**Product**
A self-driving carrier for single plastic totes. It has a powered conveyor on top that changes height, so it can serve stations that were never built to match.

**Who needs it**
Small factories and warehouses that move a few totes an hour between work places. Each customer orders one or a few, with their own station heights. We build about 40 a year.

**The job**
- Carry one 600 × 400 mm tote, 50 kg with its contents.
- Take and give the tote lengthwise over the front, at roller heights from 450 to 630 mm, within 5 s once the heights match.
- Accept a tote when the robot has stopped up to 10 mm to one side.
- Travel at 1.3 m/s or faster, on ramps up to 4 %.
- Run 7 hours between charges, moving half the time. Recharge without help within an hour.

**Size and mass**
- At most 800 mm long, 700 mm wide and 1,200 mm high, over everything.
- Turn round within a circle of 850 mm.
- At most 120 kg empty.

**People and safety**
- It shares aisles with people and must stop for anyone in its path, to EN ISO 3691-4.
- A stop button within reach from either side.
- No hand may be crushed under the moving conveyor.
- One person can push a stopped robot out of the way.
- On-board supply in the 24 V class.

**Surroundings**
Dry indoor halls with smooth concrete floors.

**Cost**
A middle-priced product. Customers compare it with a worker and a trolley, but they pay for reliability.

**Making it**
We are a machine builder with our own machining, sheet-metal, welding and assembly shops. Outside firms supply castings, mouldings, extrusions, coatings, circuit boards, drives and controls.

**Design reasoning**

**What the tote fixes**

The tote sets the plan. It is 600 long, and with a stop behind it and a tab in front the base comes to 688 mm. Loaded mass is 105 + 50 = 155 kg, the 105 being my estimate. To turn within 850 mm the driven axle must sit near the middle, so I put one driven wheel on each side there and castors at the corners. The farthest point is then a light barrier's corner beside the conveyor's nose, √(296² + 249²) = 387 mm from the centre, a circle of 774 mm.

**Lifting without height to spare**

The battery cells stand 183 mm high with their poles. With floor clearance and a lid, the deck comes to 304 mm. The conveyor, with the safety edges under it, is 71 mm deep. A scissor lift folding to 100 mm would put the belts at 475 mm, above the lowest station. Columns beside the tote need no height under it. A single column would take 640 N × 0.27 m = 170 N m in its rail and let the belts lean, so I use two, each 62 mm deep. That makes the robot 622 wide. The belts travel from 398 to 698 mm.

Each column has two 30 × 30 aluminium posts, a size 15 rail with two carriages and a 16 × 5 ball screw. One motor under the deck turns both screws through two toothed belts, 24 to 40 teeth, so the sides stay level without electronic matching. Tote, conveyor and slides weigh about 640 N. The motor needs 640 × 5 / (2π × 0.9) × 24/40 = 340 N mm, and it gives 640. A 16 × 4 trapezoidal screw would hold itself if a belt broke, but at 36 % efficiency it asks about 680 N mm. I keep the ball screws, put the brake on the motor, and let a sensor count the turning corners of each screw's lock nut. If one screw lags, the lift stops.

Steel fins reach from the slides through narrow gaps beside a cover strip. Their holes for the conveyor are slotted by 1 mm each way for the width of the welded chassis. The two screws in each fin's slots are staggered so that one column should hold the conveyor if the other fails.

At the bottom, 23 mm remains between safety edges and deck, enough to trap a hand. The edges therefore stop the lift and raise it 50 mm, and the last 120 mm down run at 20 mm/s.

**Keeping the driven wheels on the floor**

Six rigid wheels don't work. With the axle over the foot of a 4 % ramp, the floor lies 0.04 × 206 × 254 / 460 = 4.5 mm below the line through the castors, and the driven wheels would hang. Sprung castors would cure that but tilt the scanner's plane. So the four castors are rigid and each drive unit trails on a sprung rocker, with 8.6 mm of drop and 5.9 of rise at the wheel.

The spring gives 153 N at 209 mm from the pivot, the wheel sits at 145: 221 N, and with the unit's own weight about 275 N on the floor. The castors share the rest, about 25 kg each on average, against a rating of 75. A whole side on one castor, with the drive wheels in a dip, makes 55.

Each wheel's gearmotor gives 9.6 N m, or 120 N at the 80 mm radius. Climbing 4 % with 2 % rolling drag takes 155 × 9.81 × 0.06 = 91 N of the 240 available. At 179 rpm the robot does 1.5 m/s.

The pivot is 54 mm above the floor, so a braking force F takes 54/145 F off the wheel. With a friction of 0.5 the load falls to 275 / 1.186 = 232 N, and both wheels brake with 232 N: 1.5 m/s², or 0.75 m from full speed. Down a 4 % ramp it is about 1 m. At full speed the scanner's field therefore reaches 1.7 m past the nose: 1 m to brake, 0.45 m for 0.3 s of response, and 0.25 m to spare.

**Handing the tote over**

Powered rollers would need a drive band at every roller. Two T10 belts, 25 wide, need only two pulleys each and carry the tote over 535 of its 600 mm. They slide in polyethylene strips. At a friction of 0.3 the full tote takes 490 × 0.3 × 0.0255 = 3.7 N m, and the gearmotor gives 5. At 0.2 m/s a 600 mm tote is over in 3 s.

The guides stand 408 apart and open by 12 a side at the nose, so a tote may arrive 16 mm off centre. The rear light barrier looks 10 mm ahead of the stop and reports only a tote that is clear of the front tab. With the lift down, that tab stands 12 mm in front of the tote and 15 mm above the belts.

The conveyor's motor driver rides with it. Supply, data and safety-edge wires then follow the lift in one flat cable, which hangs in a loop of 22 mm radius inside the right column.

**Making forty a year**

Forty a year pays for no moulds or dies. The chassis is laser-cut S235, 3 and 4.8 mm thick, keyed together with tenons so that it needs little fixturing before welding. Hoods and column covers are folded 1.9 mm aluminium with flat facets. The conveyor frames are 304 stainless, because totes rub any paint off. Bearing seats sit in 6061 blocks, turned or milled. Castors, gearmotors, rails, screws, cells and controls are bought.

**Power**

Eight lithium iron cells of 40 Ah give 25.6 V and 1,024 Wh. Controls and contactors draw about 90 W. Driving adds 30.4 N × 1.5 m/s / 0.7 = 65 W and 20 W for the brakes, half the time: 133 W in all, or 7.7 hours. Charging runs at 55 A through two sprung contacts at the rear, so a full charge takes 40 / 55 h = 44 minutes. An ideal diode keeps the pack from feeding the bare contacts.

**Building and reaching it**

The welded chassis gets its castors, then the drive units from below, the lift motor, the columns, controls and battery. Hoods and deck follow. The conveyor is built on the bench, lowered between the columns and held by eight screws, and its gearmotor goes on last. For service, two screws free the deck and four more the hoods, which lift 12 mm off their keyholes.

**Against the brief**

- Size: met as modelled. 698 long over the charging contacts, 622 wide, 1,056 high over the antennas; turning circle 774. A rear scanner like the front one, 106 mm deep, would reach 327 + 106 = 433 mm behind the centre if it stood on the rear hood. The length would stay under 800, but the circle would be 866, over 850. It must sit at least 8 mm deeper or be a shallower one; taller columns have 144 mm to spare.
- Mass: 105 kg by estimate, under 120; to be weighed.
- Payload, station heights, 3 s hand-over and 10 mm offset: met by calculation.
- Speed: met, 1.5 m/s.
- Ramps: met on paper; a 4 % crest uses 4.5 of the 5.9 mm rise, or 5.2 with all castors turned outward. Thin, to be tested.
- Seven hours: 7.7 on paper, or 7.3 with the rear scanner asked for below, using the whole pack. That leaves 4 % for reserve and ageing, which is too thin: larger cells or thriftier controls must be worked out before release, and the run tested.
- Recharge: 44 minutes at full current; to be tested with the cells' taper.
- Stopping for people: forwards to be tested; the 270° scanner looks out through a 25 mm gap under the hood. Backwards this is missed: nothing looks there, so reversing is held to 0.3 m/s with a warning sound. A second safety scanner must watch the full width behind; the battery leaves it no room inside the tail, so it must stand out there, clear of the contacts. It would then reach the charging station before they do, so its place and the station's shape have to be worked out together. Its 8 W leave 1,024 / 141 = 7.3 hours. The assessment to EN ISO 3691-4 is still to come.
- Stop buttons: met, one on each column.
- Hands under the conveyor: edges fitted; stopping distance to be tested. Missed at both ends, where the belts come down to 45 mm above the hoods outside the cross edges, and under the conveyor's gearmotor, which comes down to 50 mm above the rear hood outside the side edge. A hand needs 100. More edges must go to all these places. Missed if a lift belt breaks, because one column then holds the load with too little margin.
- Pushing by hand: not shown yet. Loaded, it takes 30 N on the level or 91 N up a 4 % ramp, plus the drag of the idle gearmotors, which has to be measured. A key switch opens the wheel brakes from the pack. With a dead pack they would stay shut, so a socket beside the switch takes a 24 V hand battery, which comes with the robot and feeds them through the same key.
- 24 V class: met, 25.6 V and 29 V on charge.
- Dry halls, smooth floors: met; the belly clears the floor by 40 mm and the driven wheels follow dips of 8.6.
- Cost: not costed; parts and shop hours have to be priced before release.

The weakest point is the lift on one column. The conveyor then puts 640 N × 0.2355 m = 151 N m into two fins, and over the 10 mm stagger each M6 screw sees 7.5 kN, or 375 MPa of shear. Class 8.8 breaks near 480. It should hold once, bent, and I want that tested. A margin of 1.3 is too little for a load that can fall, so each ball screw must get its own spring brake, to keep both columns carrying when a belt breaks. Only 24 mm is free between the head plates and the buttons, and cables cross there; the lift motor's brake alone is 24 thick. So the columns must grow taller, and the brake's size, its seat on the screw and its wiring have to be worked out.

The model that follows doesn't yet have the screw brakes, the rear scanner, the further safety edges or enough battery reserve. All four hold up its release.

design.py (build123d, millimetres) builds the pieces and their assembly, and ends with product, the parts list, where each made piece names the folder of its shop programs. Its other words: bodies: what moves as one, the first standing still; joins: how the copies of a body hold; joints: a tree, each at 0 in the pose drawn; stops: copies that meet at the end of a range; couples: gears, screws, belts and cables; rolls: how it runs on the floor; springs: their two ends; cables: drawn only; order: each copy with the way it comes from, and how far; show: about six seconds of the product at work; along: threaded on before the wire is fixed; carries: the load of its use; yearly: how many are made in a year; spec: the ratings, loads, sizes and flows of such a product; drives: what moves each axis; tools: tool points with their payload. Part 1 of 5:

FILE: design.py
"""Autonomous tote carrier: differential drive, two lift columns, twin-belt conveyor.

x runs forward, y to the left, z up; the origin lies on the floor under the drive axis.
A column has its own frame: x along the robot, y outward from the inner panel, z from the floor.
A drive unit's z runs outward along its axle, from the side plate's inner face.
The conveyor's pieces have z = 0 at the pulleys' axes.
"""

import math
from functools import cache

from build123d import *


# ---------------------------------------------------------------- stock and standards
THIN, SHEET, STOUT, PLATE = 1.52, 1.9, 3.04, 4.76  # gauges; each is bent at a radius of one thickness
PITCH = {3: 0.5, 4: 0.7, 5: 0.8, 6: 1, 8: 1.25}  # ISO 261
CLEAR = {3: 3.4, 4: 4.5, 5: 5.5, 6: 6.6, 8: 9}  # ISO 273
KEY_AF = {3: 2.5, 4: 3, 5: 4, 6: 5, 8: 6}
CAP_HEAD = {3: 5.5, 4: 7, 5: 8.5, 6: 10, 8: 13}  # ISO 4762
BUTTON_HEAD = {3: (5.7, 1.65, 2), 4: (7.6, 2.2, 2.5), 5: (9.5, 2.75, 3), 6: (10.5, 3.3, 4), 8: (14, 4.4, 5)}  # ISO 7380
SUNK_HEAD = 2.24  # ISO 10642, times the thread
HEXAGON = {3: (5.5, 2.4, 2), 5: (8, 4.7, 3.5), 6: (10, 5.2, 4), 8: (13, 6.8, 5.3)}  # across flats, ISO 4032 nut, ISO 4017 head
BEARING = {"6000": (10, 26, 8, 15.1), "6001": (12, 28, 8, 17.1), "6005": (25, 47, 12, 32)}  # bore, outside, width, inner ring
EDGE_BREAK = 0.3  # of the large sheets' open edges, by brushing
SETTING = 1.5  # a slot lets its screw be set so far each way
LEAD_IN, PRESS = 0.5, 0.02  # a bearing's seat is so much smaller than its outer ring: N7
PANEL_HOLE = 22.3  # IEC 60947-5-1
CLINCH = {4: (5.4, 7.9, 2), 5: (6.4, 8.7, 2), 6: (8.7, 11, 4)}  # self-clinching nuts: hole, body, height
STANDOFF, STANDOFF_D = 10, 4.2  # self-clinching, M3
LOCK_NUT, WASHER, CONE_WASHER = {3: 4, 6: 7}, (4.3, 9, 0.8), (6.4, 14, 1.5)  # ISO 10511 heights, ISO 7089 M4, DIN 6796 M6
PROFILE, SLOT, LIP, SLOT_WIDE, SLOT_DEEP, CORE = 30, 8.2, 2.1, 16.5, 9, 6.8  # 30 x 30 profile with 8 mm slots
END_THREAD, GROMMET_HOLE, GROMMET_BORE = (8, 22), 30, 24
TENON, TENON_PLAY = 40, 0.1  # the chassis' plates key into each other before they are welded

# ---------------------------------------------------------------- base
BELLY, BOX_X, BOX_TOP = 40, 90, 301
BOX_IN = BOX_X - STOUT
HOOD_Y, HOOD_TOP, FRONT_HOOD_LOW, REAR_HOOD_LOW = 250, 300, 130, 96
NOSE_X, TAIL_X = 361, -327
FRONT_CORNERS = [(278, HOOD_Y), (300, 220), (NOSE_X, 37)]
REAR_CORNERS = [(-282, HOOD_Y), (TAIL_X, 187)]
REAR_SKIRT_Y, REAR_SKIRT_X = 248, -324
REAR_SKIRT_CORNERS = [(-277, REAR_SKIRT_Y), (REAR_SKIRT_X, 184)]
REAR_DECK = 95
HOOD_RETURN, HOOD_BUTTON_Y, HOOD_BUTTON_UP, HOOD_DROP = 30, 233, 20, 12  # a hood hangs in two keyholes; up from its lower edge
BUTTON_NECK, BUTTON_RIM = (9, 3.4), (18, 2.5)  # diameter, length
TONGUE = (24, 8)  # above the buttons two tongues hold its top, screwed from above under the deck
TONGUE_Z = HOOD_TOP - SHEET - PLATE
TENON_Y, TENON_Z = 100, (105, 255)
HATCH_X, HATCH_Y = (-295, -104), 148
VENTS, VENT_PITCH, VENT_LONG, VENT_WIDE = 5, 28, 360, 9
TIE_Y, TIE_WIDE = 207, 24
TAB_X, TAB_WIDE, TAB_HIGH, TAB_FOOT, TAB_SCREWS = 343, 72, 113, 26, (-18, 22)
DOUBLER, LEDGE, DECK_RIB, DECK_RIB_Y = ((-58, 7), 55), (12, 105), (84, 15), 60
SPEAKER_Z, SPEAKER_HOLE, SPEAKER_PITCH, SPEAKER_FRAME = 263, 52, 48, 58
LABEL_X, LABEL_Z, LABEL_SIZE = -198, 67, (92, 45, 0.76)
MAIN_SWITCH = (-135, 66)
HAND_SOCKET = (-105, 61)  # on the left, beside the brakes' release switch
FRONT_GROMMETS = [(y, z) for z in (150, 277) for y in (-170, -75, 75, 170)] + [(-190, 68), (190, 68)]
REAR_GROMMETS = [(-200, 230), (200, 230), (-150, 66), (150, 66)]

# ---------------------------------------------------------------- castors
CASTOR_D, CASTOR_W, CASTOR_H, CASTOR_TRAIL = 75, 25, 100, 30
CASTOR_PLATE, CASTOR_HOLES = (77, 67, 2.5), (61.5, 51.5)
CASTOR_HUB = 30  # round two sealed 608 bearings, which are drawn as part of the wheel
CASTOR_Y, FRONT_CASTOR_X, REAR_CASTOR_X, FRONT_CASTOR_TURN = 174, 236, -224, 33
CASTOR_SEAT = (47, 43, 15)  # half length, half width, legs
FRONT_DECK = CASTOR_H + PLATE

# ---------------------------------------------------------------- drive units
WHEEL_D, WHEEL_W, TREAD, WHEEL_FROM = 160, 35, 9, 9  # the rim stands clear of the side plate as the rocker flexes
AXLE_Z = WHEEL_D / 2
HUB_D, HUB_LONG, HUB_FLAT, HUB_FLANGE, SPIGOT_D, SPIGOT_LONG, HUB_CIRCLE, HUB_SCREW_ANGLE = 90, 34, 36, 12, 60, 19, 76, 20
HUB_BEARINGS, SEAL_AT, SLEEVE_D = (-26, -2), 12, 30
AXLE_FROM, AXLE_STEP, AXLE_END, WHEEL_BORE, WHEEL_HUB = -30, 21.5, 45, 20, (22, 46)
GEAR_PILOT, GEAR_CIRCLE, GEAR_SHAFT, GEAR_FLANGE, GEAR_LONG, WHEEL_RATIO = 50, 70, 14, 8, 60, 16
MOTOR_D, MOTOR_LONG, BRAKE_LONG, ENCODER_LONG, MOTOR_SHAFT = 60, 70, 24, 16, 8

# ---------------------------------------------------------------- rockers
# The chassis stands on its four castors. Each drive unit trails on a sprung rocker: 275 N on the floor, 217 N in a dip of 8.6, 313 N on a hump of 5.9.
PIVOT_X, PIVOT_Z, PIVOT_D, PIVOT_EYE, PIVOT_BLOCK, PIVOT_SCREW_Y, PIVOT_HOLE = 145, 54, 16, 14, (30, 66), 22, 6.4
BUSH, PIVOT_SPACER, PIVOT_PLAY = (18, 24, 12, 1), 10, 0.2  # outside, flange, length, flange's thickness
ROCKER_T, ROCKER_AT, AXLE_NOTCH, ROCKER_NOTCH = 12.7, HUB_FLANGE - HUB_LONG, (34, 120), ((227, 246.5), 86)
FLOOR_Y, FLOOR_BRIDGE = 188, 44  # the drive units go in from below
GUIDE_X, GUIDE_Y, GUIDE_TOP, GUIDE_NECK, GUIDE_D, GUIDE_FLANGE, GUIDE_THREAD = -64, 207, 164, 10, 19, (29, 4), (6, 16)
SEAT, SEAT_HOLE, SEAT_SCREW_X = (16, 14), 15, 9  # half width, thickness; its top is level with the axle
BUMP, DROOP, ROCKER_STOP, GUIDE_WASHER = 9, 13, (22, 5), (6.6, 22, 2)  # travel at the spring
ROCKER_SPRING = dict(wire=2.5, outer=26, active_coils=10, free_length=130, fitted_length=GUIDE_TOP - GUIDE_FLANGE[1] - AXLE_Z)  # 153 N
GUIDE_END = AXLE_Z - SEAT[1] - DROOP - ROCKER_STOP[1]

# ---------------------------------------------------------------- columns and lift
COLUMN_Y, COLUMN_DEEP, COLUMN_TOP = 249, 62, 830
COVER_FROM, COVER_SLANT = 4, (632, 42)
COVER_SCREW_Z, CAP_SCREW_Z, LAMP = (141, 366, 591), 812, (19, 792)
CAP_HOLES, CAP_FLANGE, PANEL_FLANGE = (-60, -20, 20, 60), 28, 56
SLOT_X, SLOT_Z, STRIP_X, STRIP_Z, STRIP_SCREW_X = 35, (308, 735), 24, (275, 780), 11
STRIP_SCREW_Z = (285, 771)
SIDE_IN = SHEET + THIN
SIDE_OUT = SIDE_IN + PLATE
BOX_Y = COLUMN_Y + SIDE_IN
ROCKER_Y = BOX_Y + ROCKER_AT
PIVOT_Y = ROCKER_Y - PIVOT_SPACER - BUSH[3] - PIVOT_BLOCK[1] / 2
POST_X, POST_Y, POST_Z = BOX_X - SHEET - PROFILE / 2, SIDE_OUT + PROFILE / 2, (170, 766)
POST_SCREW_Z, POST_DOWEL, POST_DOWEL_Z = (180, 230, 280), (8, 10), (194, 292)  # the dowels stand in the posts' slots
CARRIAGE_WINDOW, WAY_X, WAY_Z, WAY_HOLE = ((-58, -17), 262), 41, (258, 284), 20  # the column's cables keep to the other side
RAIL_X, RAIL_Z, RAIL_LONG, RAIL_PITCH, RAIL_HOLES, RAIL_H = PROFILE / 2 - POST_X, 510, 500, 60, 9, 28  # size 15 profile rail
CARRIAGE_Z, CARRIAGE_HOLES = (520, 625), 26
FIN_OUT = -RAIL_X - RAIL_H
FIN_IN = FIN_OUT - PLATE
SCREW_Y, LEAD, NUT_D, NUT_CIRCLE = COLUMN_DEEP / 2, 5, 28, 38  # 16 x 5 ball screw
FOOT_Z, FOOT_X, FOOT_Y, FOOT_SCREW_X, BEARING_CAP, CAP_SCREW = (216, 236), 55, 53, 33, 42, 15.5
FOOT_DOWEL, FOOT_DOWEL_X, WATCH_X, WATCH_SCREW_X = (6, 12), 46, (12.5, 40), 24
SQUARE_NUT = (19, 23)  # the screw's lock nut, across its flats and its turned corners
DOWEL_SEAT, DOWEL_SLOT = FOOT_DOWEL[0] + 0.02, (1, 8.5)  # one dowel stands in a hole, the other in a slot: its play each way, its depth
HEAD_T, HEAD_Y, BUFFER, BUFFER_AT = 10, 49, 15, (-30, 40)
NUT_BLOCK_Z, NUT_BLOCK_Y, FIN_SCREW_Y, FIN_SCREW_Z = (550, 594), (7, 55), 19, (573, 587)
ARM_Z, ARM_END, ARM_SCREWS, ARM_SLOT = (564, 594), -26.5, ((-18.5, 572), (-8.5, 586)), (1, 6.2)  # staggered, so that one column alone can hold the conveyor
LIFT_DOWN, LIFT_UP, TRIP, OVERRUN = -215, 85, 3, 6  # the working stroke; beyond it the limit switches trip, then the buffers meet
LIFT_RANGE = [LIFT_DOWN - OVERRUN, LIFT_UP + OVERRUN]
FIN_Z = (FOOT_Z[1] + BUFFER - LIFT_RANGE[0], POST_Z[1] - BUFFER - LIFT_RANGE[1])
HTD, MOTOR_TEETH, SCREW_TEETH, JOCKEY_TEETH, LIFT_BELT_TEETH = 3, 24, 40, 20, 225  # HTD 3M
PULLEY_Z, PULLEY_HUB, PULLEY_FLANGE, PULLEY_FACE = 170, 7.5, 1.2, 10.3
PULLEY_LONG = PULLEY_HUB + 2 * PULLEY_FLANGE + PULLEY_FACE
LIFT_BELT_Z = (PULLEY_Z + PULLEY_HUB + PULLEY_FLANGE + PULLEY_FACE / 2, PULLEY_Z + PULLEY_LONG + PULLEY_FLANGE + PULLEY_FACE / 2)
MOTOR_KEY, SCREW_KEY, SCREW_KEY_Z = (2, 10, 1.2), (3, 25, 1.8), 187  # DIN 6885: width, length, depth in the shaft
LIFT_MOTOR_X, LIFT_MOTOR_Z, LIFT_MOTOR_HOLES = 44, 165, 16
MOTOR_BRACKET_SCREWS = [(y, 194) for y in (-28, 28)]
JOCKEY_Y, JOCKEY_SLOT, JOCKEY_HUB, JOCKEY_SPACERS = 232, (-42, -4), 14, (8, 13)  # the slot slackens a belt by 12 or takes up 8 more
SPRING_LUG, BELT_WINDOW = (8, 192), 48  # the lug's front and inner edge
LOOP_X, LOOP_Y, LOOP_R, LOOP_T, LOOP_Z, LOOP_BRACKET, LOOP_SCREWS = 44, 32, 22, 2.2, (560, 622), 15, 8  # the conveyor's flat cable, 14 wide
TUBE, TUBE_Y = (8, 1), (-23, 12)  # it guards that cable in the slot
TRUNKING, TRUNKING_Z = (25, 16), (335, 730)
LIMIT_Z = (ARM_Z[0] + LIFT_DOWN - TRIP, ARM_Z[1] + LIFT_UP + TRIP)

# ---------------------------------------------------------------- conveyor
CONVEYOR_Z, WEB_Y, WEB_Z = 586.5, 204, (-29, 25)  # 408 between the webs, for a 600 x 400 tote
WEB_OUT = WEB_Y + SHEET
FRAME_X, LIP_END, FRAME_NOSE, FLARE_TIP = (-271, 306), 293, 316, (-290, 298)
FLARE, FLARE_ANGLE, FRAME_LIP = 46, 30, 10
FUNNEL = (45, 12)  # the guides open toward the nose, for a tote that arrives aside
TOTE_STOP_X, TOTE_STOP, TOTE_STOP_SCREW_Y = -274, (30, 46), 18  # half width, top
SEATED_X, SEATED_DOWN = TOTE_STOP_X + 10, 5  # the rear light barrier sees a tote only when it is clear of the tab; it sits lower on the guide
EDGE, EDGE_Y, EDGE_X, CROSS_EDGE, CROSS_EDGE_SCREW = (13, 29), 194.5, (-220, 278), 155, 110
SENSOR_X, SENSOR_HOLES, SENSOR_SCREW_AT, WINDOW_AT, WINDOW = (-204, 279), 25.4, 41, 31, (30, 11)
DRIVE_X, IDLER_X, CROSS_X = -250, 285, (-175, -58, 58, 146)
T10, BELT_TEETH, BELT_W, PULLEY_W, PULLEY_D, SHAFT_D = 10, 16, 25, 30, 49.05, 12  # T10 belts
BLOCK_IN, SHIM, BEARING_BLOCK, BLOCK_SCREW = 189, 2, 40, 15
BELT_Y = BLOCK_IN - SHIM - PULLEY_W / 2
BELT_TOP, TOOTH_TIP = PULLEY_D / 2 + 2, PULLEY_D / 2 - 2.5
TOP_PLATE_X, TOP_PLATE_Y = (-220, 255), 200
STRIP_FLOOR = TOOTH_TIP - PROFILE / 2 - SHEET
SLIDER_X, SLIDER_H, SLIDER_SCREW_X, TENSION_SLOT = (202, 299), 22, (212, 239), (166, 305)
IDLER_BLOCK_X, JACK_Z, IDLER_BORE, IDLER_THREAD = 186, 5, 24, (5, 14)
CARRIER_X, CARRIER_WING, CARRIER_TIP = 75, 215, 247
GEARBOX_FOOT, GEARBOX, GEARBOX_STAGE, GEARBOX_SUNK, BELT_MOTOR_D, BELT_MOTOR_END = 6, 40, 33, 5, 42, -106
NIP_GAP, NIP_LOW, NIP_END, NIP_SCREWS = 4, -20, 57, (38, 50)  # from the pulley's axis
SHAFT_Y, GEAR_KEY_Y = (-244, 200), -228
WIRE_X, WIRE_Z, WIRE_HOLE, MOTOR_WIRE_X, MOTOR_WIRE_HOLE, TIE_X = 28, 11.5, 10, -88, 12, 114

# ---------------------------------------------------------------- battery and electrics
CELL, CELL_POLE, CELL_POLES = (47, 116, 175), 8, 32  # 40 Ah LiFeYPO4 cell
PAD, CLAMP_Y, CLAMP_SCREW_Y, CLAMP_SCREW_Z, TIE_ROD = 3, 130, CELL[1] + 6, (130, 205), 215  # 3 between the cells and each rod
CELL_X = [-BOX_X - PAD - CELL[0] * (k + 0.5) for k in range(4)]
CLAMP_X, POLE_Z = -BOX_X - PAD - 4 * CELL[0], REAR_DECK + CELL[2] + CELL_POLE
LID_Z, LID_X, LID_Y, LID_SCREW, LID_EAR, HOLD_DOWN = 292, -316, 157, (-309, 100), (130, 11), (130, 24, 25)
HATCH_SEAL, LINK_SLOT, TAP_T, TAP_WAY, TAP_WAY_HOLE = (6, 6), 1, 0.8, (CELL[1] / 2, 277.5), 12
LINER, LINER_T = ((CLAMP_X + 7, -100), 120), 4
BALANCER, BALANCER_HOLES, BALANCER_Z, BOARD_T = (150, 80), (140, 70), 190, 1.6
CONTACT_Y, CONTACT_Z, CONTACT_BLOCK, CONTACT_SCREW_Y = 24, 66, (110, 36, 36), 46
CONTACT_D, CONTACT_HEAD, CONTACT_STROKE, CONTACT_END, CONTACT_THREAD, CHARGE_HOLE = 20, (-10, 16), 6, -52, 18, (-302, 105)
CONTACT_SPRING = dict(wire=1.2, outer=13, active_coils=4, free_length=28, fitted_length=20)
SCANNER_X, SCANNER_BACK, SCANNER_Z, SCANNER_W, SCANNER_HOLE = 300, 247, (82, 138, 232), 102, 90
SCANNER_SCREWS, SCANNER_FEET = [(y, z) for y in (-36, 36) for z in (160, 214)], [(228, y) for y in (-28, 28)]
SHELF_X, SHELF_Y, SHELF_Z, SHELF_SCREW, SHELF_LUG, DEVICE_X, DEVICE_EARS = 84.5, 180, 215, (70, 185), (24, 7), 19, 110
SHELF_GROMMETS = [(-62, y) for y in (-150, -90, 150)]
DRIVER_Y, COMPUTER_Y, GYRO_Y = (-152, -90, 152), 12, 100
PANEL_X, PANEL_Y, PANEL_Z = BOX_X + 9, 212, (172, 258)
PANEL_SCREWS = [(y, z) for y in (-200, 122, 200) for z in (180, 250)]
DIN_Z, DIN_Y, DIN_SCREW_Y = 215, (-195, 128), (-180, -40, 110)  # TS 35 rail, IEC 60715
DIN_UNITS = dict(terminals=(-160, 60, 60, 50), contactor=(-106, 45, 58, 73), converter=(-19, 32, 80, 96), switch=(11, 25, 84, 75),
                 radio=(41, 32, 84, 90), safety=(92, 68, 84, 114))  # place along y, width, height, depth
LAMP_BOARD, LAMP_BOARD_HOLES, LAMP_BOARD_Y = (60, 80), (50, 50), 166
LIGHT_BOARD, LIGHT_HOLES, LIGHT_X, LIGHT_Y, LIGHT_STANDOFF = (90, 18), 80, 143, 230, 4
BALANCER_PLUGS = dict(J1=(-40, 30), J2=(40, 30), J3=(68, 10), J4=(68, -10), J5=(-68, 10), J6=(-68, -10), J7=(-44, -32), J8=(0, 32), J9=(-58, 30), J10=(46, -32), J11=(30, -32))
LAMP_BOARD_PLUGS = dict(J1=(-24, 10), J2=(-24, -8), J3=(-12, 34), J4=(12, 34), J5=(-18, -34), J6=(-6, -34), J7=(6, -34), J8=(18, -34))
LIGHT_PLUG, THERMISTOR_AT = (-32, 0), (CELL_X[3], 0, POLE_Z + SHEET)
RELAY_Y, RELAY_Z, DIODE_Z, RELAY_EARS, FUSE_AT, FUSE_EARS, STRAP_Z, STRAP_T = 180, 178, 124, 64, (187, 268), 52, 66, 2
LEAD_FUSE, LEAD_FUSE_AT = (14, 30, 24), (141, 280)  # width, height, depth; its screw

X, Y, Z = Vector(1, 0, 0), Vector(0, 1, 0), Vector(0, 0, 1)
LOW = (Align.CENTER, Align.CENTER, Align.MIN)
CUT = Mode.SUBTRACT
SIDES = (-1, 1)


# ================================================================ features
def facing(point, way, across=None):
    """The place at point whose z points along way."""
    return Plane(origin=point, x_dir=across, z_dir=way).location


def block(x, y, z, mode=Mode.ADD):
    """A box between limits; a single number stands for -n to n."""
    spans = [sorted(s) if isinstance(s, tuple) else (-s, s) for s in (x, y, z)]
    with Locations(tuple((a + b) / 2 for a, b in spans)):
        Box(*(b - a for a, b in spans), mode=mode)


def rod(d, z0, z1, mode=Mode.ADD):
    with Locations((0, 0, min(z0, z1))):
        Cylinder(d / 2, abs(z1 - z0), align=LOW, mode=mode)


def pegs(points, way, d, length, mode=Mode.ADD):
    with Locations(*[facing(p, way) for p in points]):
        Cylinder(d / 2, length, align=LOW, mode=mode)


def drill(points, way, d, depth):
    pegs(points, way, d, depth, CUT)


def seat(point, way, d, depth):
    """A bore with a lead-in."""
    with Locations(facing(point, -way)):
        CounterSinkHole(d / 2, d / 2 + LEAD_IN, depth, 90)


def tap(points, way, m, depth):
    """Blind threads, drilled three pitches deeper."""
    drill(points, way, m - PITCH[m], depth + 3 * PITCH[m])
    drill(points, way, m, depth)


def countersink(points, way, m, depth, d=None):
    with Locations(*[facing(p, -way) for p in points]):
        CounterSinkHole((d or CLEAR[m]) / 2, SUNK_HEAD * m / 2, depth, 90)


def cut_edges(part, t):
    """The edges along a sheet's outline and windows, on both of its sides."""
    normals = {}
    for face in part.faces():
        for edge in face.edges():
            normals.setdefault(edge, []).append(face.normal_at(edge @ 0.5))
    return ShapeList(edge for edge, (a, *others) in normals.items() if others and a.dot(others[0]) < 0.5 and not edge.is_closed and abs(edge.length - t) > 0.01)


def about(middle, half):
    return middle - half, middle + half


def mortise(low, high):
    return low - TENON_PLAY, high + TENON_PLAY


def corners(x, y):
    return [(a * x, b * y) for a in SIDES for b in SIDES]


def diagonals(circle):
    return corners(circle / 2 * math.sqrt(0.5), circle / 2 * math.sqrt(0.5))


def outline(points, radii=0):
    """A closed outline; radii: one for all corners, or one for each."""
    area = sum(a[0] * b[1] - b[0] * a[1] for a, b in zip(points, points[1:] + points[:1]))
    with BuildSketch() as face:
        Polygon(*(points if area > 0 else points[::-1]), align=None)
        for point, r in zip(points, radii if isinstance(radii, list) else [radii] * len(points)):
            if r:
                fillet(face.vertices().sort_by_distance(point)[0], r)
    return face.sketch


def folded(points, t):
    """The section of a bent sheet; the metal lies to the left of the line through points."""
    line = [Vector(p) for p in points]
    ways = [(b - a).normalized() for a, b in zip(line, line[1:])]
    pairs = list(zip(ways[:1] + ways, ways + ways[-1:]))
    other = [p + Z.cross(a + b) * (t / (1 + a.dot(b))) for p, (a, b) in zip(line, pairs)]
    near = [0] + [2 * t if a.cross(b).Z > 0 else t for a, b in pairs[1:-1]] + [0]
    far = [r and 3 * t - r for r in near]
    return outline([(p.X, p.Y) for p in line + other[::-1]], near + far[::-1])


def both_sides(half):
    """The corners of one flank, and those of the other, anticlockwise."""
    whole = [(x, -y) for x, y in half] + half[::-1]
    return whole if half[-1][0] > 0 else whole[::-1]


def lid_outline(half, t):
    """The plan of a plate that closes a folded wall."""
    return outline(both_sides([(math.copysign(BOX_X, half[0][0]), half[0][1])] + half), [0] + [2 * t] * 2 * len(half) + [0])


def turned(points):
    """A body of revolution about z from its half section (diameter, z)."""
    with BuildPart() as body:
        revolve(Plane.XZ * outline([(d / 2, z) for d, z in points]), Axis.Z)
    return body.part


def slot(a, b, width):
    with BuildSketch() as face:
        with Locations(((a[0] + b[0]) / 2, (a[1] + b[1]) / 2)):
            SlotCenterToCenter(math.dist(a, b), width, rotation=math.degrees(math.atan2(b[1] - a[1], b[0] - a[0])))
    return face.sketch


def window(x, y, r):
    (x0, x1), (y0, y1) = [s if isinstance(s, tuple) else (-s, s) for s in (x, y)]
    return outline([(x0, y0), (x1, y0), (x1, y1), (x0, y1)], r)


def keyway(key, shaft, z, way=1):
    """Along a shaft about z, on the side of way * x."""
    wide, long, deep = key
    extrude(Plane.YZ.offset(way * (shaft / 2 - deep)) * slot((0, z - (long - wide) / 2), (0, z + (long - wide) / 2), wide), way * deep, mode=CUT)


def hexagon(af):
    with BuildSketch() as face:
        RegularPolygon(af / 2, 6, major_radius=False)
    return face.sketch


def upright(y):
    """The plane at y whose sketch coordinates are x and z; extrude along Y from it."""
    return Plane.XZ.offset(-y)


def profile_points():
    half, core = PROFILE / 2, PROFILE / 2 - SLOT_DEEP
    knee = half - 4.5
    flank = [(half - 1, -half), (half, 1 - half), (half, -SLOT / 2), (half - LIP, -SLOT / 2), (half - LIP, -SLOT_WIDE / 2), (knee, -SLOT_WIDE / 2), (core, knee - core - SLOT_WIDE / 2)]
    side = flank + [(x, -y) for x, y in flank[:1:-1]]
    return [p for c, s in ((1, 0), (0, 1), (-1, 0), (0, -1)) for p in ((c * x - s * y, s * x + c * y) for x, y in side)]


def pulley_points():
    """The section of T10 toothed bar: grooves of 50 degrees, 2.6 deep, the first on x."""
    r, mouth, floor, deep = PULLEY_D / 2, 3.3, 2.1, 2.6
    edge, land = math.sqrt(r * r - mouth * mouth), math.pi / BELT_TEETH
    groove = [(edge, -mouth), (r - deep, -floor), (r - deep, floor), (edge, mouth), (r * math.cos(land), r * math.sin(land))]
    return [(x * math.cos(a) - y * math.sin(a), x * math.sin(a) + y * math.cos(a)) for a in (2 * k * land for k in range(BELT_TEETH)) for x, y in groove]


def wear_strip_points():
    inner, outer, top = BELT_W / 2 + 0.5, BELT_W / 2 + 4, STRIP_FLOOR + 2.5
    return [(-outer, 0), (outer, 0), (outer, top), (inner, top), (inner, STRIP_FLOOR), (-inner, STRIP_FLOOR), (-inner, top), (-outer, top)]


COLUMNS = [Location((0, -COLUMN_Y, 0), (0, 0, 180)), Location((0, COLUMN_Y, 0))]
DRIVES = [facing((0, s * BOX_Y, AXLE_Z), Y * s, X * -s) for s in SIDES]
PIVOTS = [facing((PIVOT_X, s * ROCKER_Y, PIVOT_Z), Y * s, X) for s in SIDES]  # z outward from the rocker's inner face
GUIDES = [Location((GUIDE_X, s * GUIDE_Y, 0), (0, 0, 90 - 90 * s)) for s in SIDES]
PIVOT_SCREWS = [(PIVOT_X, s * PIVOT_Y + a * PIVOT_SCREW_Y, FRONT_DECK) for s in SIDES for a in SIDES]
HUB_SCREWS = corners(HUB_CIRCLE / 2 * math.cos(math.radians(HUB_SCREW_ANGLE)), HUB_CIRCLE / 2 * math.sin(math.radians(HUB_SCREW_ANGLE)))
SEAT_SCREWS = [(GUIDE_X + s * SEAT_SCREW_X, -SEAT[1] / 2) for s in SIDES]
HOODS = ((1, FRONT_HOOD_LOW), (-1, REAR_HOOD_LOW))
FRONT_CASTORS = [Location((FRONT_CASTOR_X, s * CASTOR_Y, CASTOR_H), (0, 0, -s * FRONT_CASTOR_TURN)) for s in SIDES]
REAR_CASTORS = [Location((REAR_CASTOR_X, s * CASTOR_Y, CASTOR_H)) for s in SIDES]
CASTOR_SCREWS = corners(CASTOR_HOLES[0] / 2, CASTOR_HOLES[1] / 2)
CONVEYOR = Location((0, 0, CONVEYOR_Z))
CONTACTS = facing((REAR_SKIRT_X + STOUT, 0, CONTACT_Z), -X, Y)
LIGHT_SCREWS = [(LIGHT_X + a * LIGHT_HOLES / 2, s * LIGHT_Y) for s in SIDES for a in SIDES]
RAIL_SCREW_Z = [RAIL_Z + RAIL_PITCH * (k - (RAIL_HOLES - 1) / 2) for k in range(RAIL_HOLES)]
CARRIAGE_SCREWS = [(POST_Y + y, z + dz) for z in CARRIAGE_Z for y, dz in corners(CARRIAGE_HOLES / 2, CARRIAGE_HOLES / 2)]
FIN_SCREWS = [(SCREW_Y + s * FIN_SCREW_Y, z) for s in SIDES for z in FIN_SCREW_Z]
POWER_UNIT_SCREWS = [(s * y + a * ears / 2, z) for y, z, ears in ((RELAY_Y, RELAY_Z, RELAY_EARS), (*FUSE_AT, FUSE_EARS)) for s in SIDES for a in SIDES]
POWER_UNIT_SCREWS += [(RELAY_Y + a * RELAY_EARS / 2, DIODE_Z) for a in SIDES] + [(s * LEAD_FUSE_AT[0], LEAD_FUSE_AT[1]) for s in SIDES]
NIP_SCREW_X = [DRIVE_X + x for x in NIP_SCREWS] + [IDLER_X - x for x in NIP_SCREWS]
FLARE_WAY = Vector(0, math.cos(math.radians(FLARE_ANGLE)), math.sin(math.radians(FLARE_ANGLE)))
FLARE_TOP = Plane((0, WEB_Y, WEB_Z[1]), X, X.cross(FLARE_WAY))


# ================================================================ chassis
def bulkhead_blank(grommets, plate_top, hood_low):
    """z from the floor; the outer face lies at x = 0, the box's inside toward -x."""
    button_z = hood_low + HOOD_BUTTON_UP
    with BuildPart() as wall:
        extrude(Plane.YZ * window(BOX_Y, (BELLY, BOX_TOP), 0), -STOUT)
        for z in TENON_Z:
            block((-STOUT, 0), BOX_Y + PLATE - 0.5, about(z, TENON / 2))
        drill([(0, y, z) for y, z in grommets], -X, GROMMET_HOLE, STOUT)
        for s in SIDES:
            for z in ((0, BELLY + STOUT), mortise(plate_top - PLATE, plate_top)):
                block(STOUT, mortise(*about(s * TENON_Y, TENON / 2)), z, CUT)
            block(STOUT, about(s * HOOD_BUTTON_Y, TONGUE[1] + SETTING), (TONGUE_Z - 0.5, BOX_TOP), CUT)
            # the keyhole's width takes up the scatter of the folded hood
            extrude(Plane.YZ * slot((s * HOOD_BUTTON_Y, button_z), (s * HOOD_BUTTON_Y, button_z + HOOD_DROP), BUTTON_NECK[0] + 2 * SETTING), -STOUT, mode=CUT)
            drill([(0, s * HOOD_BUTTON_Y, button_z + HOOD_DROP)], -X, BUTTON_RIM[0] + 2 * SETTING, STOUT)
    return wall.part


@cache
def make_front_bulkhead(brushed=True):
    (inner, outer), top = ROCKER_NOTCH
    with BuildPart() as wall:
        add(bulkhead_blank(FRONT_GROMMETS, FRONT_DECK, FRONT_HOOD_LOW))
        for s in SIDES:
            extrude(Plane.YZ * window((s * inner, s * outer), (0, top), 3), -STOUT, mode=CUT)
        drill([(0, y, z) for y, z in MOTOR_BRACKET_SCREWS], -X, CLINCH[5][0], STOUT)
        drill([(0, y, z) for y, z in PANEL_SCREWS], -X, CLINCH[4][0], STOUT)
        if brushed:
            chamfer(cut_edges(wall.part, STOUT), EDGE_BREAK)
    return wall.part


@cache
def make_rear_bulkhead(brushed=True):
    """It stands turned half round, so its y is the robot's -y."""
    with BuildPart() as wall:
        add(bulkhead_blank([(-y, z) for y, z in REAR_GROMMETS], REAR_DECK, REAR_HOOD_LOW))
        for s in SIDES:
            block(STOUT, about(s * LID_EAR[0], LID_EAR[1] + 0.5), (LID_Z + SHEET - 3.2, LID_Z + SHEET), CUT)
            block(STOUT, mortise(*about(s * GUIDE_Y, TENON / 4)), mortise(GUIDE_TOP, GUIDE_TOP + PLATE), CUT)
        drill([(0, s * CLAMP_SCREW_Y, z) for s in SIDES for z in CLAMP_SCREW_Z], -X, CLINCH[6][0], STOUT)
        drill([(0, -y, z) for y, z in POWER_UNIT_SCREWS], -X, CLINCH[4][0], STOUT)
        drill([(0, 0, STRAP_Z)], -X, CLINCH[5][0], STOUT)
        if brushed:
            chamfer(cut_edges(wall.part, STOUT), EDGE_BREAK)
    return wall.part


@cache
def make_side_plate():
    with BuildPart() as plate:
        extrude(upright(0) * window(BOX_X - 0.5, (BELLY, BOX_TOP), 0), PLATE, Y)
        for s in SIDES:
            for z in TENON_Z:
                block((s * BOX_IN, s * BOX_X), PLATE, mortise(*about(z, TENON / 2)), CUT)
        extrude(upright(0) * window(CARRIAGE_WINDOW[0], (CARRIAGE_WINDOW[1], BOX_TOP + 10), 3), PLATE, Y, mode=CUT)
        extrude(upright(0) * window(BELT_WINDOW, (LIFT_BELT_Z[0] - 10, LIFT_BELT_Z[1] + 10), 4), PLATE, Y, mode=CUT)
        extrude(upright(0) * slot((0, 0), (0, AXLE_NOTCH[1] - AXLE_NOTCH[0]), 2 * AXLE_NOTCH[0]), PLATE, Y, mode=CUT)
        drill([(WAY_X, 0, z) for z in WAY_Z], Y, WAY_HOLE, PLATE)
        drill([(s * POST_X, 0, z) for s in SIDES for z in POST_SCREW_Z], Y, CLEAR[6], PLATE)
        drill([(s * POST_X, 0, z) for s in SIDES for z in POST_DOWEL_Z], Y, POST_DOWEL[0], PLATE)
        drill([(s * FOOT_SCREW_X, 0, sum(FOOT_Z) / 2) for s in SIDES], Y, CLEAR[8], PLATE)
        drill([(s * FOOT_DOWEL_X, 0, sum(FOOT_Z) / 2) for s in SIDES], Y, FOOT_DOWEL[0], PLATE)
        drill([(s * STRIP_SCREW_X, 0, STRIP_SCREW_Z[0]) for s in SIDES], Y, 3, PLATE)
    return plate.part


@cache
def make_floor_plate(brushed=True):
    with BuildPart() as plate:
        extrude(window(BOX_IN, FLOOR_Y, 0), STOUT)
        for s in SIDES:
            block(BOX_X - 0.5, about(s * TENON_Y, TENON / 2), (0, STOUT))
            extrude(window(AXLE_NOTCH[0], (s * FLOOR_BRIDGE, s * BOX_Y), 5), STOUT, mode=CUT)
        if brushed:
            chamfer(cut_edges(plate.part, STOUT), EDGE_BREAK)
    return plate.part


@cache
def make_deck_tie():
    with BuildPart() as tie:
        extrude(window(BOX_IN, TIE_WIDE / 2, 0), PLATE)
        drill([(0, 0, 0)], Z, 5, PLATE)
        drill([(GUIDE_X, 0, 0)], Z, 12, PLATE)  # for the driver of the guide screw
    return tie.part


@cache
def make_spring_lug():
    """The left one. It takes the rocker's spring from below and the lift belt's jockey pulley from above."""
    front, inner = SPRING_LUG
    with BuildPart() as lug:
        extrude(outline([(-BOX_IN, inner), (GUIDE_X + 20, inner), (front, JOCKEY_Y - 14), (front, BOX_Y), (-BOX_IN, BOX_Y)], [0, 10, 10, 0, 0]), PLATE)
        block((0.5 - BOX_X, -BOX_IN), about(GUIDE_Y, TENON / 4), (0, PLATE))
        drill([(GUIDE_X, GUIDE_Y)], Z, CLEAR[6], PLATE)
        extrude(window((JOCKEY_SLOT[0] - 4, JOCKEY_SLOT[1] + 4), about(JOCKEY_Y, SLOT / 2), 0.5), PLATE, mode=CUT)
    return lug.part


@cache
def make_shelf_lug():
    """x from the bulkhead."""
    long, half = SHELF_LUG
    with BuildPart() as lug:
        extrude(outline([(0, -half), (long, -half), (long, half), (0, half)], [0, 3, 3, 0]), PLATE)
        drill([(BOX_IN - SHELF_SCREW[0], 0)], Z, 4, PLATE)
    return lug.part


@cache
def make_cover_lug():
    with BuildPart() as lug:
        extrude(folded([(-18, 0), (0, 0), (0, 25)], STOUT), 12, both=True)
        drill([(0, PROFILE / 2, 0)], -X, CLINCH[4][0], STOUT)
    return lug.part


@cache
def make_front_plate(brushed=True):
    with BuildPart() as plate:
        extrude(lid_outline(FRONT_CORNERS, STOUT), PLATE)
        for s in SIDES:
            block((BOX_IN + 0.5, BOX_X), about(s * TENON_Y, TENON / 2), (0, PLATE))
        countersink([(x, y, PLATE) for x, y, _ in PIVOT_SCREWS], -Z, 6, PLATE, PIVOT_HOLE)
        drill([(SCANNER_X, 0, 0)], Z, SCANNER_HOLE, PLATE)
        drill([(c * Pos(x, y, -CASTOR_H)).position for c in FRONT_CASTORS for x, y in CASTOR_SCREWS], Z, CLEAR[6], PLATE)
        drill(SCANNER_FEET, Z, 5, PLATE)
        drill(LIGHT_SCREWS, Z, 3, PLATE)
        if brushed:
            chamfer(cut_edges(plate.part, PLATE).group_by(Axis.Z)[-1], EDGE_BREAK)
    return plate.part


@cache
def make_rear_plate():
    with BuildPart() as plate:
        extrude(lid_outline(REAR_SKIRT_CORNERS, STOUT), PLATE)
        for s in SIDES:
            block((-BOX_X, -BOX_IN - 0.5), about(s * TENON_Y, TENON / 2), (0, PLATE))
            extrude(Pos(REAR_CASTOR_X, s * CASTOR_Y) * window(CASTOR_SEAT[0] + TENON_PLAY, CASTOR_SEAT[1] + TENON_PLAY, 0), PLATE, mode=CUT)
        drill([(CHARGE_HOLE[0], s * CHARGE_HOLE[1]) for s in SIDES], Z, WAY_HOLE, PLATE)
        drill([(-x, y) for x, y in LIGHT_SCREWS], Z, 3, PLATE)
    return plate.part


@cache
def make_castor_seat():
    """A channel that is welded into the rear plate; z = 0 is the castor's face."""
    long, wide, legs = CASTOR_SEAT
    with BuildPart() as channel:
        extrude(Plane.YZ * folded([(wide, -legs), (wide, STOUT), (-wide, STOUT), (-wide, -legs)], STOUT), long, both=True)
        drill(CASTOR_SCREWS, Z, CLEAR[6], STOUT)
    return channel.part


@cache
def make_front_skirt(brushed=True):
    with BuildPart() as skirt:
        extrude(folded(both_sides([(BOX_X, HOOD_Y)] + FRONT_CORNERS), STOUT), CASTOR_H - BELLY)
        if brushed:
            chamfer(cut_edges(skirt.part, STOUT).group_by(Axis.Z)[0], EDGE_BREAK)  # the upper edge is welded
    return skirt.part


@cache
def make_rear_skirt(brushed=True):
    with BuildPart() as skirt:
        extrude(folded(both_sides([(-BOX_X, REAR_SKIRT_Y)] + REAR_SKIRT_CORNERS), STOUT), REAR_DECK - PLATE - BELLY)
        drill([(MAIN_SWITCH[0], -REAR_SKIRT_Y, MAIN_SWITCH[1] - BELLY)], Y, PANEL_HOLE, 2 * REAR_SKIRT_Y)  # on the left for the brakes' release switch
        drill([(HAND_SOCKET[0], REAR_SKIRT_Y, HAND_SOCKET[1] - BELLY)], -Y, 12.2, STOUT)
        drill([(REAR_SKIRT_X, s * CONTACT_Y, CONTACT_Z - BELLY) for s in SIDES], X, CONTACT_D + 7, STOUT)
        drill([(REAR_SKIRT_X, s * CONTACT_SCREW_Y, CONTACT_Z - BELLY) for s in SIDES], X, CLEAR[5], STOUT)
        if brushed:
            chamfer(cut_edges(skirt.part, STOUT).group_by(Axis.Z)[0], EDGE_BREAK)  # the upper edge is welded
    return skirt.part


@cache
def make_type_plate():
    with BuildPart() as plate:
        extrude(window(LABEL_SIZE[0] / 2, LABEL_SIZE[1] / 2, 1.5), LABEL_SIZE[2])
    return plate.part


# ================================================================ hoods and deck
def hood_wall(half, low):
    """A folded wall, z from its lower edge, with a return at each end for a button."""
    way = math.copysign(1, half[0][0])
    with BuildPart() as wall:
        extrude(folded(both_sides([(way * BOX_X, HOOD_Y - HOOD_RETURN), (way * BOX_X, HOOD_Y)] + half), SHEET), HOOD_TOP - SHEET - low)
        drill([(way * BOX_X, s * HOOD_BUTTON_Y, HOOD_BUTTON_UP) for s in SIDES], X * way, CLINCH[5][0], SHEET)
        block(BOX_X + SHEET, HOOD_BUTTON_Y + TONGUE[1] + 0.5, (TONGUE_Z - 0.5 - low, HOOD_TOP - low), CUT)  # for the tongues
    return wall.part


@cache
def make_front_hood_wall(brushed=True):
    with BuildPart() as wall:
        add(hood_wall(FRONT_CORNERS, FRONT_HOOD_LOW))
        drill([(NOSE_X, 0, SPEAKER_Z - FRONT_HOOD_LOW)], -X, SPEAKER_HOLE, SHEET)
        drill([(NOSE_X, y, SPEAKER_Z - FRONT_HOOD_LOW + z) for y, z in corners(SPEAKER_PITCH / 2, SPEAKER_PITCH / 2)], -X, CLEAR[3], SHEET)
        if brushed:
            chamfer(cut_edges(wall.part, SHEET).group_by(Axis.Z)[0], EDGE_BREAK)  # the upper edge is welded
            chamfer(wall.edges().filter_by(GeomType.CIRCLE).sort_by(SortBy.RADIUS)[-2:], EDGE_BREAK)  # the loudspeaker's hole
    return wall.part


@cache
def make_rear_hood_wall(brushed=True):
    with BuildPart() as wall:
        add(hood_wall(REAR_CORNERS, REAR_HOOD_LOW))
        if brushed:
            chamfer(cut_edges(wall.part, SHEET).group_by(Axis.Z)[0], EDGE_BREAK)  # the upper edge is welded
    return wall.part


@cache
def make_front_hood_top(brushed=True):
    with BuildPart() as top:
        extrude(lid_outline(FRONT_CORNERS, SHEET), SHEET)
        drill([(TAB_X + TAB_SCREWS[0], s * TAB_SCREWS[1]) for s in SIDES], Z, CLEAR[4], SHEET)
        if brushed:
            chamfer(cut_edges(top.part, SHEET).group_by(Axis.Z)[-1], EDGE_BREAK)
    return top.part


@cache
def make_rear_hood_top(brushed=True):
    with BuildPart() as top:
        extrude(lid_outline(REAR_CORNERS, SHEET), SHEET)
        extrude(window(HATCH_X, HATCH_Y, 3), SHEET, mode=CUT)
        if brushed:
            chamfer(cut_edges(top.part, SHEET).group_by(Axis.Z)[-1], EDGE_BREAK)
    return top.part


@cache
def make_hood_tongue():
    """x from the bulkhead's outer face into the box."""
    with BuildPart() as tongue:
        extrude(window((-TONGUE[0], TONGUE[0] + STOUT), TONGUE[1], 3), PLATE)
        extrude(slot((BOX_X - SHELF_SCREW[0] - 1, 0), (BOX_X - SHELF_SCREW[0] + 1, 0), CLEAR[4] + 0.5), PLATE, mode=CUT)
    return tongue.part


def hood_button_section():
    (neck, long), (rim, thick) = BUTTON_NECK, BUTTON_RIM
    return [(neck, 0), (neck, long), (rim - 2 * LEAD_IN, long), (rim, long + LEAD_IN), (rim, long + thick)]


@cache
def make_hood_button():
    with BuildPart() as button:
        add(turned([(CLEAR[5], 0), *hood_button_section(), (CLEAR[5], BUTTON_NECK[1] + BUTTON_RIM[1])]))
    return button.part


@cache
def make_hatch_seal():
    """The rear hood squeezes it from 6 to 4.2 on the battery lid."""
    wide, thick = HATCH_SEAL
    with BuildPart() as seal:
        extrude(window((HATCH_X[0] - wide, HATCH_X[1] + wide), HATCH_Y + wide, 3 + wide), thick)
        extrude(window(HATCH_X, HATCH_Y, 3), thick, mode=CUT)
    return seal.part


@cache
def make_station_tab():
    """With the lift down it stands in front of the tote."""
    with BuildPart() as tab:
        extrude(upright(0) * folded([(-TAB_FOOT, 0), (0, 0), (0, TAB_HIGH)], PLATE), TAB_WIDE / 2, both=True)
        fillet(tab.edges().filter_by(Axis.X).group_by(Axis.Z)[-1], 7)
        drill([(TAB_SCREWS[0], s * TAB_SCREWS[1]) for s in SIDES], Z, 4, PLATE)
    return tab.part


@cache
def make_tab_doubler():
    """It spreads a knock on the tab over the hood's top; x from the tab."""
    with BuildPart() as doubler:
        extrude(window(*DOUBLER, 5), PLATE)
        drill([(TAB_SCREWS[0], s * TAB_SCREWS[1]) for s in SIDES], Z, CLEAR[4], PLATE)
    return doubler.part


@cache
def make_hood_ledge():
    """The rear edge of the front hood's top lies on it."""
    with BuildPart() as ledge:
        extrude(outline([(0, -LEDGE[1]), (LEDGE[0], -LEDGE[1]), (LEDGE[0], LEDGE[1]), (0, LEDGE[1])], [0, 3, 3, 0]), STOUT)
    return ledge.part


@cache
def make_deck_rib():
    with BuildPart() as rib:
        extrude(upright(-PLATE / 2) * outline([(-DECK_RIB[0], 0), (-DECK_RIB[0], -DECK_RIB[1]), (DECK_RIB[0], -DECK_RIB[1]), (DECK_RIB[0], 0)], [0, 5, 5, 0]), PLATE, Y)
    return rib.part


@cache
def make_deck(brushed=True):
    with BuildPart() as deck:
        with BuildSketch():
            RectangleRounded(2 * BOX_X, 2 * COLUMN_Y - 1, 1)
            with GridLocations(VENT_PITCH, 1, VENTS, 1):
                SlotOverall(VENT_LONG, VENT_WIDE, rotation=90, mode=CUT)
        extrude(amount=STOUT)
        drill([(0, s * TIE_Y) for s in SIDES], Z, CLEAR[5], STOUT)
        if brushed:
            chamfer(cut_edges(deck.part, STOUT), EDGE_BREAK)
    return deck.part


# ================================================================ rockers
def rocker_blank():
    """The origin lies on the axle, x forward and y up; the same plate serves both sides."""
    front, rear, rim = PIVOT_X + PIVOT_EYE, GUIDE_X - SEAT[0], AXLE_Z - BELLY
    points = [(rear, -SEAT[1] - 2), (-rim, -rim), (front, -rim), (front, 2 * PIVOT_EYE - rim), (72, -2), (30, rim), (-30, rim), (rear, 0)]
    with BuildPart() as blank:
        extrude(outline(points, [3, 20, 10, 10, 30, 20, 20, 3]), ROCKER_T)
    return blank.part


@cache
def make_rocker():
    with BuildPart() as rocker:
        add(rocker_blank())
        seat((0, 0, ROCKER_T), -Z, SPIGOT_D, ROCKER_T)
        seat((PIVOT_X, PIVOT_Z - AXLE_Z, ROCKER_T), -Z, PIVOT_D, ROCKER_T)
        drill(HUB_SCREWS, Z, CLEAR[6], ROCKER_T)
        drill(SEAT_SCREWS, Z, CLEAR[5], ROCKER_T)
    return rocker.part


@cache
def make_pivot_block():
    """The origin lies on the pivot; it hangs under the front plate."""
    (wide, long), top = PIVOT_BLOCK, CASTOR_H - PIVOT_Z
    with BuildPart() as pivot:
        extrude(Plane.YZ * window(long / 2, (-PIVOT_EYE, top), 1), wide / 2, both=True)
        drill([(0, -long / 2, 0)], Y, BUSH[0], long)
        tap([(0, s * PIVOT_SCREW_Y, top) for s in SIDES], -Z, 6, 17)
    return pivot.part


PIN_D, PIN_SEAT, PIN_HEAD, PIN_CLIP = PIVOT_D - 0.05, PIVOT_D + 0.04, (21, 2), (12, 23, 1.3)  # the clip is DIN 6799 12
PIN_GROOVE = -PIVOT_SPACER - 2 * BUSH[3] - PIVOT_BLOCK[1] - PIVOT_PLAY
PIN_END = PIN_GROOVE - 5


def rocker_pin_section():
    return [(PIN_D - 2 * LEAD_IN, PIN_END), (PIN_D, PIN_END + LEAD_IN), (PIN_D, 0), (PIN_SEAT, 1), (PIN_SEAT, ROCKER_T), (PIN_HEAD[0], ROCKER_T), (PIN_HEAD[0], ROCKER_T + PIN_HEAD[1])]


@cache
def make_rocker_pin():
    """It is pressed into the rocker up to its head."""
    floor, _, thick = PIN_CLIP
    with BuildPart() as pin:
        add(turned([(0, PIN_END), *rocker_pin_section(), (0, ROCKER_T + PIN_HEAD[1])]))
        add(Pos(0, 0, PIN_GROOVE - thick - 0.1) * make_ring(floor, 2 * PIVOT_D, thick + 0.1), mode=CUT)
    return pin.part


@cache
def make_spring_seat():
    """The origin lies in its top, on the spring's axis; y toward the rocker."""
    (half, thick), reach = SEAT, ROCKER_Y - GUIDE_Y
    with BuildPart() as body:
        extrude(outline([(-half, 1 - half), (half, 1 - half), (half, reach), (-half, reach)], [8, 8, 1, 1]), -thick)
        rod(SEAT_HOLE, 0, -thick, CUT)
        tap([(x - GUIDE_X, reach, z) for x, z in SEAT_SCREWS], -Y, 5, 14)
    return body.part


def spring_guide_section():
    (flange, thick), stop = GUIDE_FLANGE, AXLE_Z + BUMP
    return [(GUIDE_NECK - 1, GUIDE_END), (GUIDE_NECK, GUIDE_END + 0.5), (GUIDE_NECK, stop), (GUIDE_D, stop), (GUIDE_D, GUIDE_TOP - thick), (flange, GUIDE_TOP - thick),
            (flange, GUIDE_TOP - 0.5), (flange - 1, GUIDE_TOP)]


@cache
def make_spring_guide():
    """z from the floor. Its shoulder is the rocker's upper stop, its flange the spring's seat."""
    with BuildPart() as guide:
        add(turned([(0, GUIDE_END), *spring_guide_section(), (0, GUIDE_TOP)]))
        tap([(0, 0, GUIDE_END)], Z, *GUIDE_THREAD)
        tap([(0, 0, GUIDE_TOP)], -Z, *GUIDE_THREAD)
    return guide.part


@cache
def make_rocker_stop():
    with BuildPart() as stop:
        rod(ROCKER_STOP[0], 0, ROCKER_STOP[1])
        rod(GUIDE_NECK + 0.4, 0, ROCKER_STOP[1], CUT)
    return stop.part


def coil(spring):
    with BuildPart() as tube:
        rod(spring["outer"], 0, spring["fitted_length"])
        rod(spring["outer"] - 2 * spring["wire"], 0, spring["fitted_length"], CUT)
    return tube.part


@cache
def make_rocker_spring():
    return coil(ROCKER_SPRING)

# ================================================================ drive unit
def wheel_bracket_sections():
    """Outside and inside, each from the gearbox's end to the wheel's."""
    bore, inner, outer = BEARING["6005"][1] - PRESS, HUB_BEARINGS[0] + BEARING["6005"][2], HUB_BEARINGS[1]
    spigot = SPIGOT_D - 0.05
    return ([(HUB_D - 1, -HUB_LONG), (HUB_D, 0.5 - HUB_LONG), (HUB_D, ROCKER_AT), (spigot, ROCKER_AT), (spigot, SPIGOT_LONG - 1), (spigot - 2, SPIGOT_LONG)],
            [(GEAR_PILOT + 1, -HUB_LONG), (GEAR_PILOT, 0.5 - HUB_LONG), (GEAR_PILOT, 4 - HUB_LONG), (bore + 1, 4 - HUB_LONG), (bore, 4.5 - HUB_LONG), (bore, inner), (42, inner),
             (42, outer), (bore, outer), (bore, SPIGOT_LONG - 0.5), (bore + 1, SPIGOT_LONG)])


@cache
def make_wheel_bracket():
    outside, inside = wheel_bracket_sections()
    with BuildPart() as bracket:
        add(turned(outside + inside[::-1]))
        block(HUB_D, (-HUB_D, -HUB_FLAT), HUB_LONG, CUT)  # the flat keeps it above the belly
        drill([(x, y, -HUB_LONG) for x, y in HUB_SCREWS], Z, 6, HUB_FLANGE)
        drill([(x, y, -HUB_LONG) for x, y in diagonals(GEAR_CIRCLE)], Z, 5, HUB_FLANGE)
    return bracket.part


AXLE_KEY, AXLE_KEY_W, AXLE_KEY_FLOOR, AXLE_THREAD = (25, 43), 6, WHEEL_BORE / 2 - 3.5, (8, 18)  # DIN 6885
SOCKET_DEEP, SOCKET_PILOT, SOCKET_KEYWAY = 27, (13.5, 30), (5, GEAR_SHAFT / 2 + 2.3, 21)  # keyway: width, reach, length
RUN_OUT_D, RUN_OUT_Z = 6, AXLE_FROM + SOCKET_KEYWAY[2] + 1  # a cross hole for the broach's chips


def axle_section():
    journal = BEARING["6005"][0] + 0.01
    return [(30, AXLE_FROM), (31, AXLE_FROM + 0.5), (31, HUB_BEARINGS[0]), (journal, HUB_BEARINGS[0]), (journal, AXLE_STEP - 1), (journal - 2, AXLE_STEP),
            (WHEEL_BORE, AXLE_STEP), (WHEEL_BORE, AXLE_END - 1), (WHEEL_BORE - 2, AXLE_END)]


@cache
def make_axle():
    wide, reach, long = SOCKET_KEYWAY
    with BuildPart() as axle:
        add(turned([(0, AXLE_FROM), *axle_section(), (0, AXLE_END)]))
        seat((0, 0, AXLE_FROM), Z, GEAR_SHAFT, SOCKET_DEEP)
        drill([(0, 0, AXLE_FROM)], Z, *SOCKET_PILOT)
        block(wide / 2, (0, reach), (AXLE_FROM, AXLE_FROM + long), CUT)
        drill([(0, 0, RUN_OUT_Z)], Y, RUN_OUT_D, WHEEL_BORE)
        extrude(upright(AXLE_KEY_FLOOR) * slot((0, AXLE_KEY[0] + AXLE_KEY_W / 2), (0, AXLE_KEY[1] - AXLE_KEY_W / 2), AXLE_KEY_W), 4, Y, mode=CUT)
        tap([(0, 0, AXLE_END)], -Z, *AXLE_THREAD)
    return axle.part


SLEEVE_BORE, SLEEVE_LONG = BEARING["6005"][0] + 0.05, BEARING["6005"][2]


@cache
def make_axle_sleeve():
    with BuildPart() as sleeve:
        rod(SLEEVE_D, 0, SLEEVE_LONG)
        rod(SLEEVE_BORE, 0, SLEEVE_LONG, CUT)
        chamfer(sleeve.edges().filter_by(GeomType.CIRCLE), LEAD_IN)
    return sleeve.part


@cache
def make_end_washer():
    with BuildPart() as washer:
        rod(32, 0, STOUT)
        rod(CLEAR[8], 0, STOUT, CUT)
    return washer.part


# ================================================================ column
@cache
def make_column_cover(brushed=True):
    half = BOX_X + SHEET
    with BuildPart() as cover:
        extrude(folded([(half, COVER_FROM), (half, COLUMN_DEEP), (-half, COLUMN_DEEP), (-half, COVER_FROM)], SHEET), COLUMN_TOP - BELLY)
        slant = [(COVER_FROM, COVER_SLANT[0] - BELLY), (COVER_SLANT[1], COLUMN_TOP - BELLY), (COVER_FROM, COLUMN_TOP - BELLY)]
        extrude(Plane.YZ * outline(slant), half, both=True, mode=CUT)
        drill([(-half, POST_Y, z - BELLY) for z in COVER_SCREW_Z], X, CLEAR[4], 2 * half)
        if brushed:
            chamfer(cut_edges(cover.part, SHEET), EDGE_BREAK)
    return cover.part


@cache
def make_inner_panel(brushed=True):
    with BuildPart() as panel:
        extrude(folded([(-BOX_X, PANEL_FLANGE), (-BOX_X, 0), (BOX_X, 0), (BOX_X, PANEL_FLANGE)], SHEET), COLUMN_TOP - BOX_TOP)
        extrude(upright(0) * window(SLOT_X, tuple(z - BOX_TOP for z in SLOT_Z), 4), SHEET, Y, mode=CUT)
        drill([(-BOX_X, POST_Y, z - BOX_TOP) for z in (*COVER_SCREW_Z[1:], CAP_SCREW_Z)], X, CLEAR[4], 2 * BOX_X)
        drill([(-BOX_X, LAMP[0], LAMP[1] - BOX_TOP)], X, 12.2, 2 * BOX_X)
        drill([(s * STRIP_SCREW_X, 0, STRIP_SCREW_Z[1] - BOX_TOP) for s in SIDES], Y, CLEAR[3], SHEET)
        if brushed:
            chamfer(cut_edges(panel.part, SHEET), EDGE_BREAK)
    return panel.part


@cache
def make_cover_strip():
    """It closes the lift's slot but for a gap at each side."""
    with BuildPart() as strip:
        extrude(upright(0) * window(STRIP_X, (0, STRIP_Z[1] - STRIP_Z[0]), 2), THIN, Y)
        drill([(s * STRIP_SCREW_X, 0, z - STRIP_Z[0]) for s in SIDES for z in STRIP_SCREW_Z], Y, CLEAR[3], THIN)
    return strip.part


@cache
def make_column_cap():
    half = BOX_X - SHEET
    with BuildPart() as cap:
        extrude(upright(0) * folded([(half, -CAP_FLANGE), (half, 0), (-half, 0), (-half, -CAP_FLANGE)], STOUT), COLUMN_DEEP / 2 - 2 * SHEET - 0.2, both=True)
        for s in SIDES:  # the top reaches to the faces of panel and cover, between their bends
            extrude(window(half - 2 * STOUT - 2, tuple(sorted((0, s * (COLUMN_DEEP / 2 - SHEET - 0.2)))), 0), -STOUT)
        drill([(x, 0) for x in CAP_HOLES], -Z, PANEL_HOLE, STOUT)
        drill([(-half, POST_Y - SCREW_Y, CAP_SCREW_Z - COLUMN_TOP)], X, CLINCH[4][0], 2 * half)
    return cap.part


def profile(length, tapped):
    with BuildPart() as bar:
        extrude(outline(profile_points()), length)
        rod(CORE, 0, length, CUT)
        for z in tapped:
            drill([(0, 0, z)], Z if z == 0 else -Z, *END_THREAD)
    return bar.part


@cache
def make_post():
    return profile(POST_Z[1] - POST_Z[0], [POST_Z[1] - POST_Z[0]])
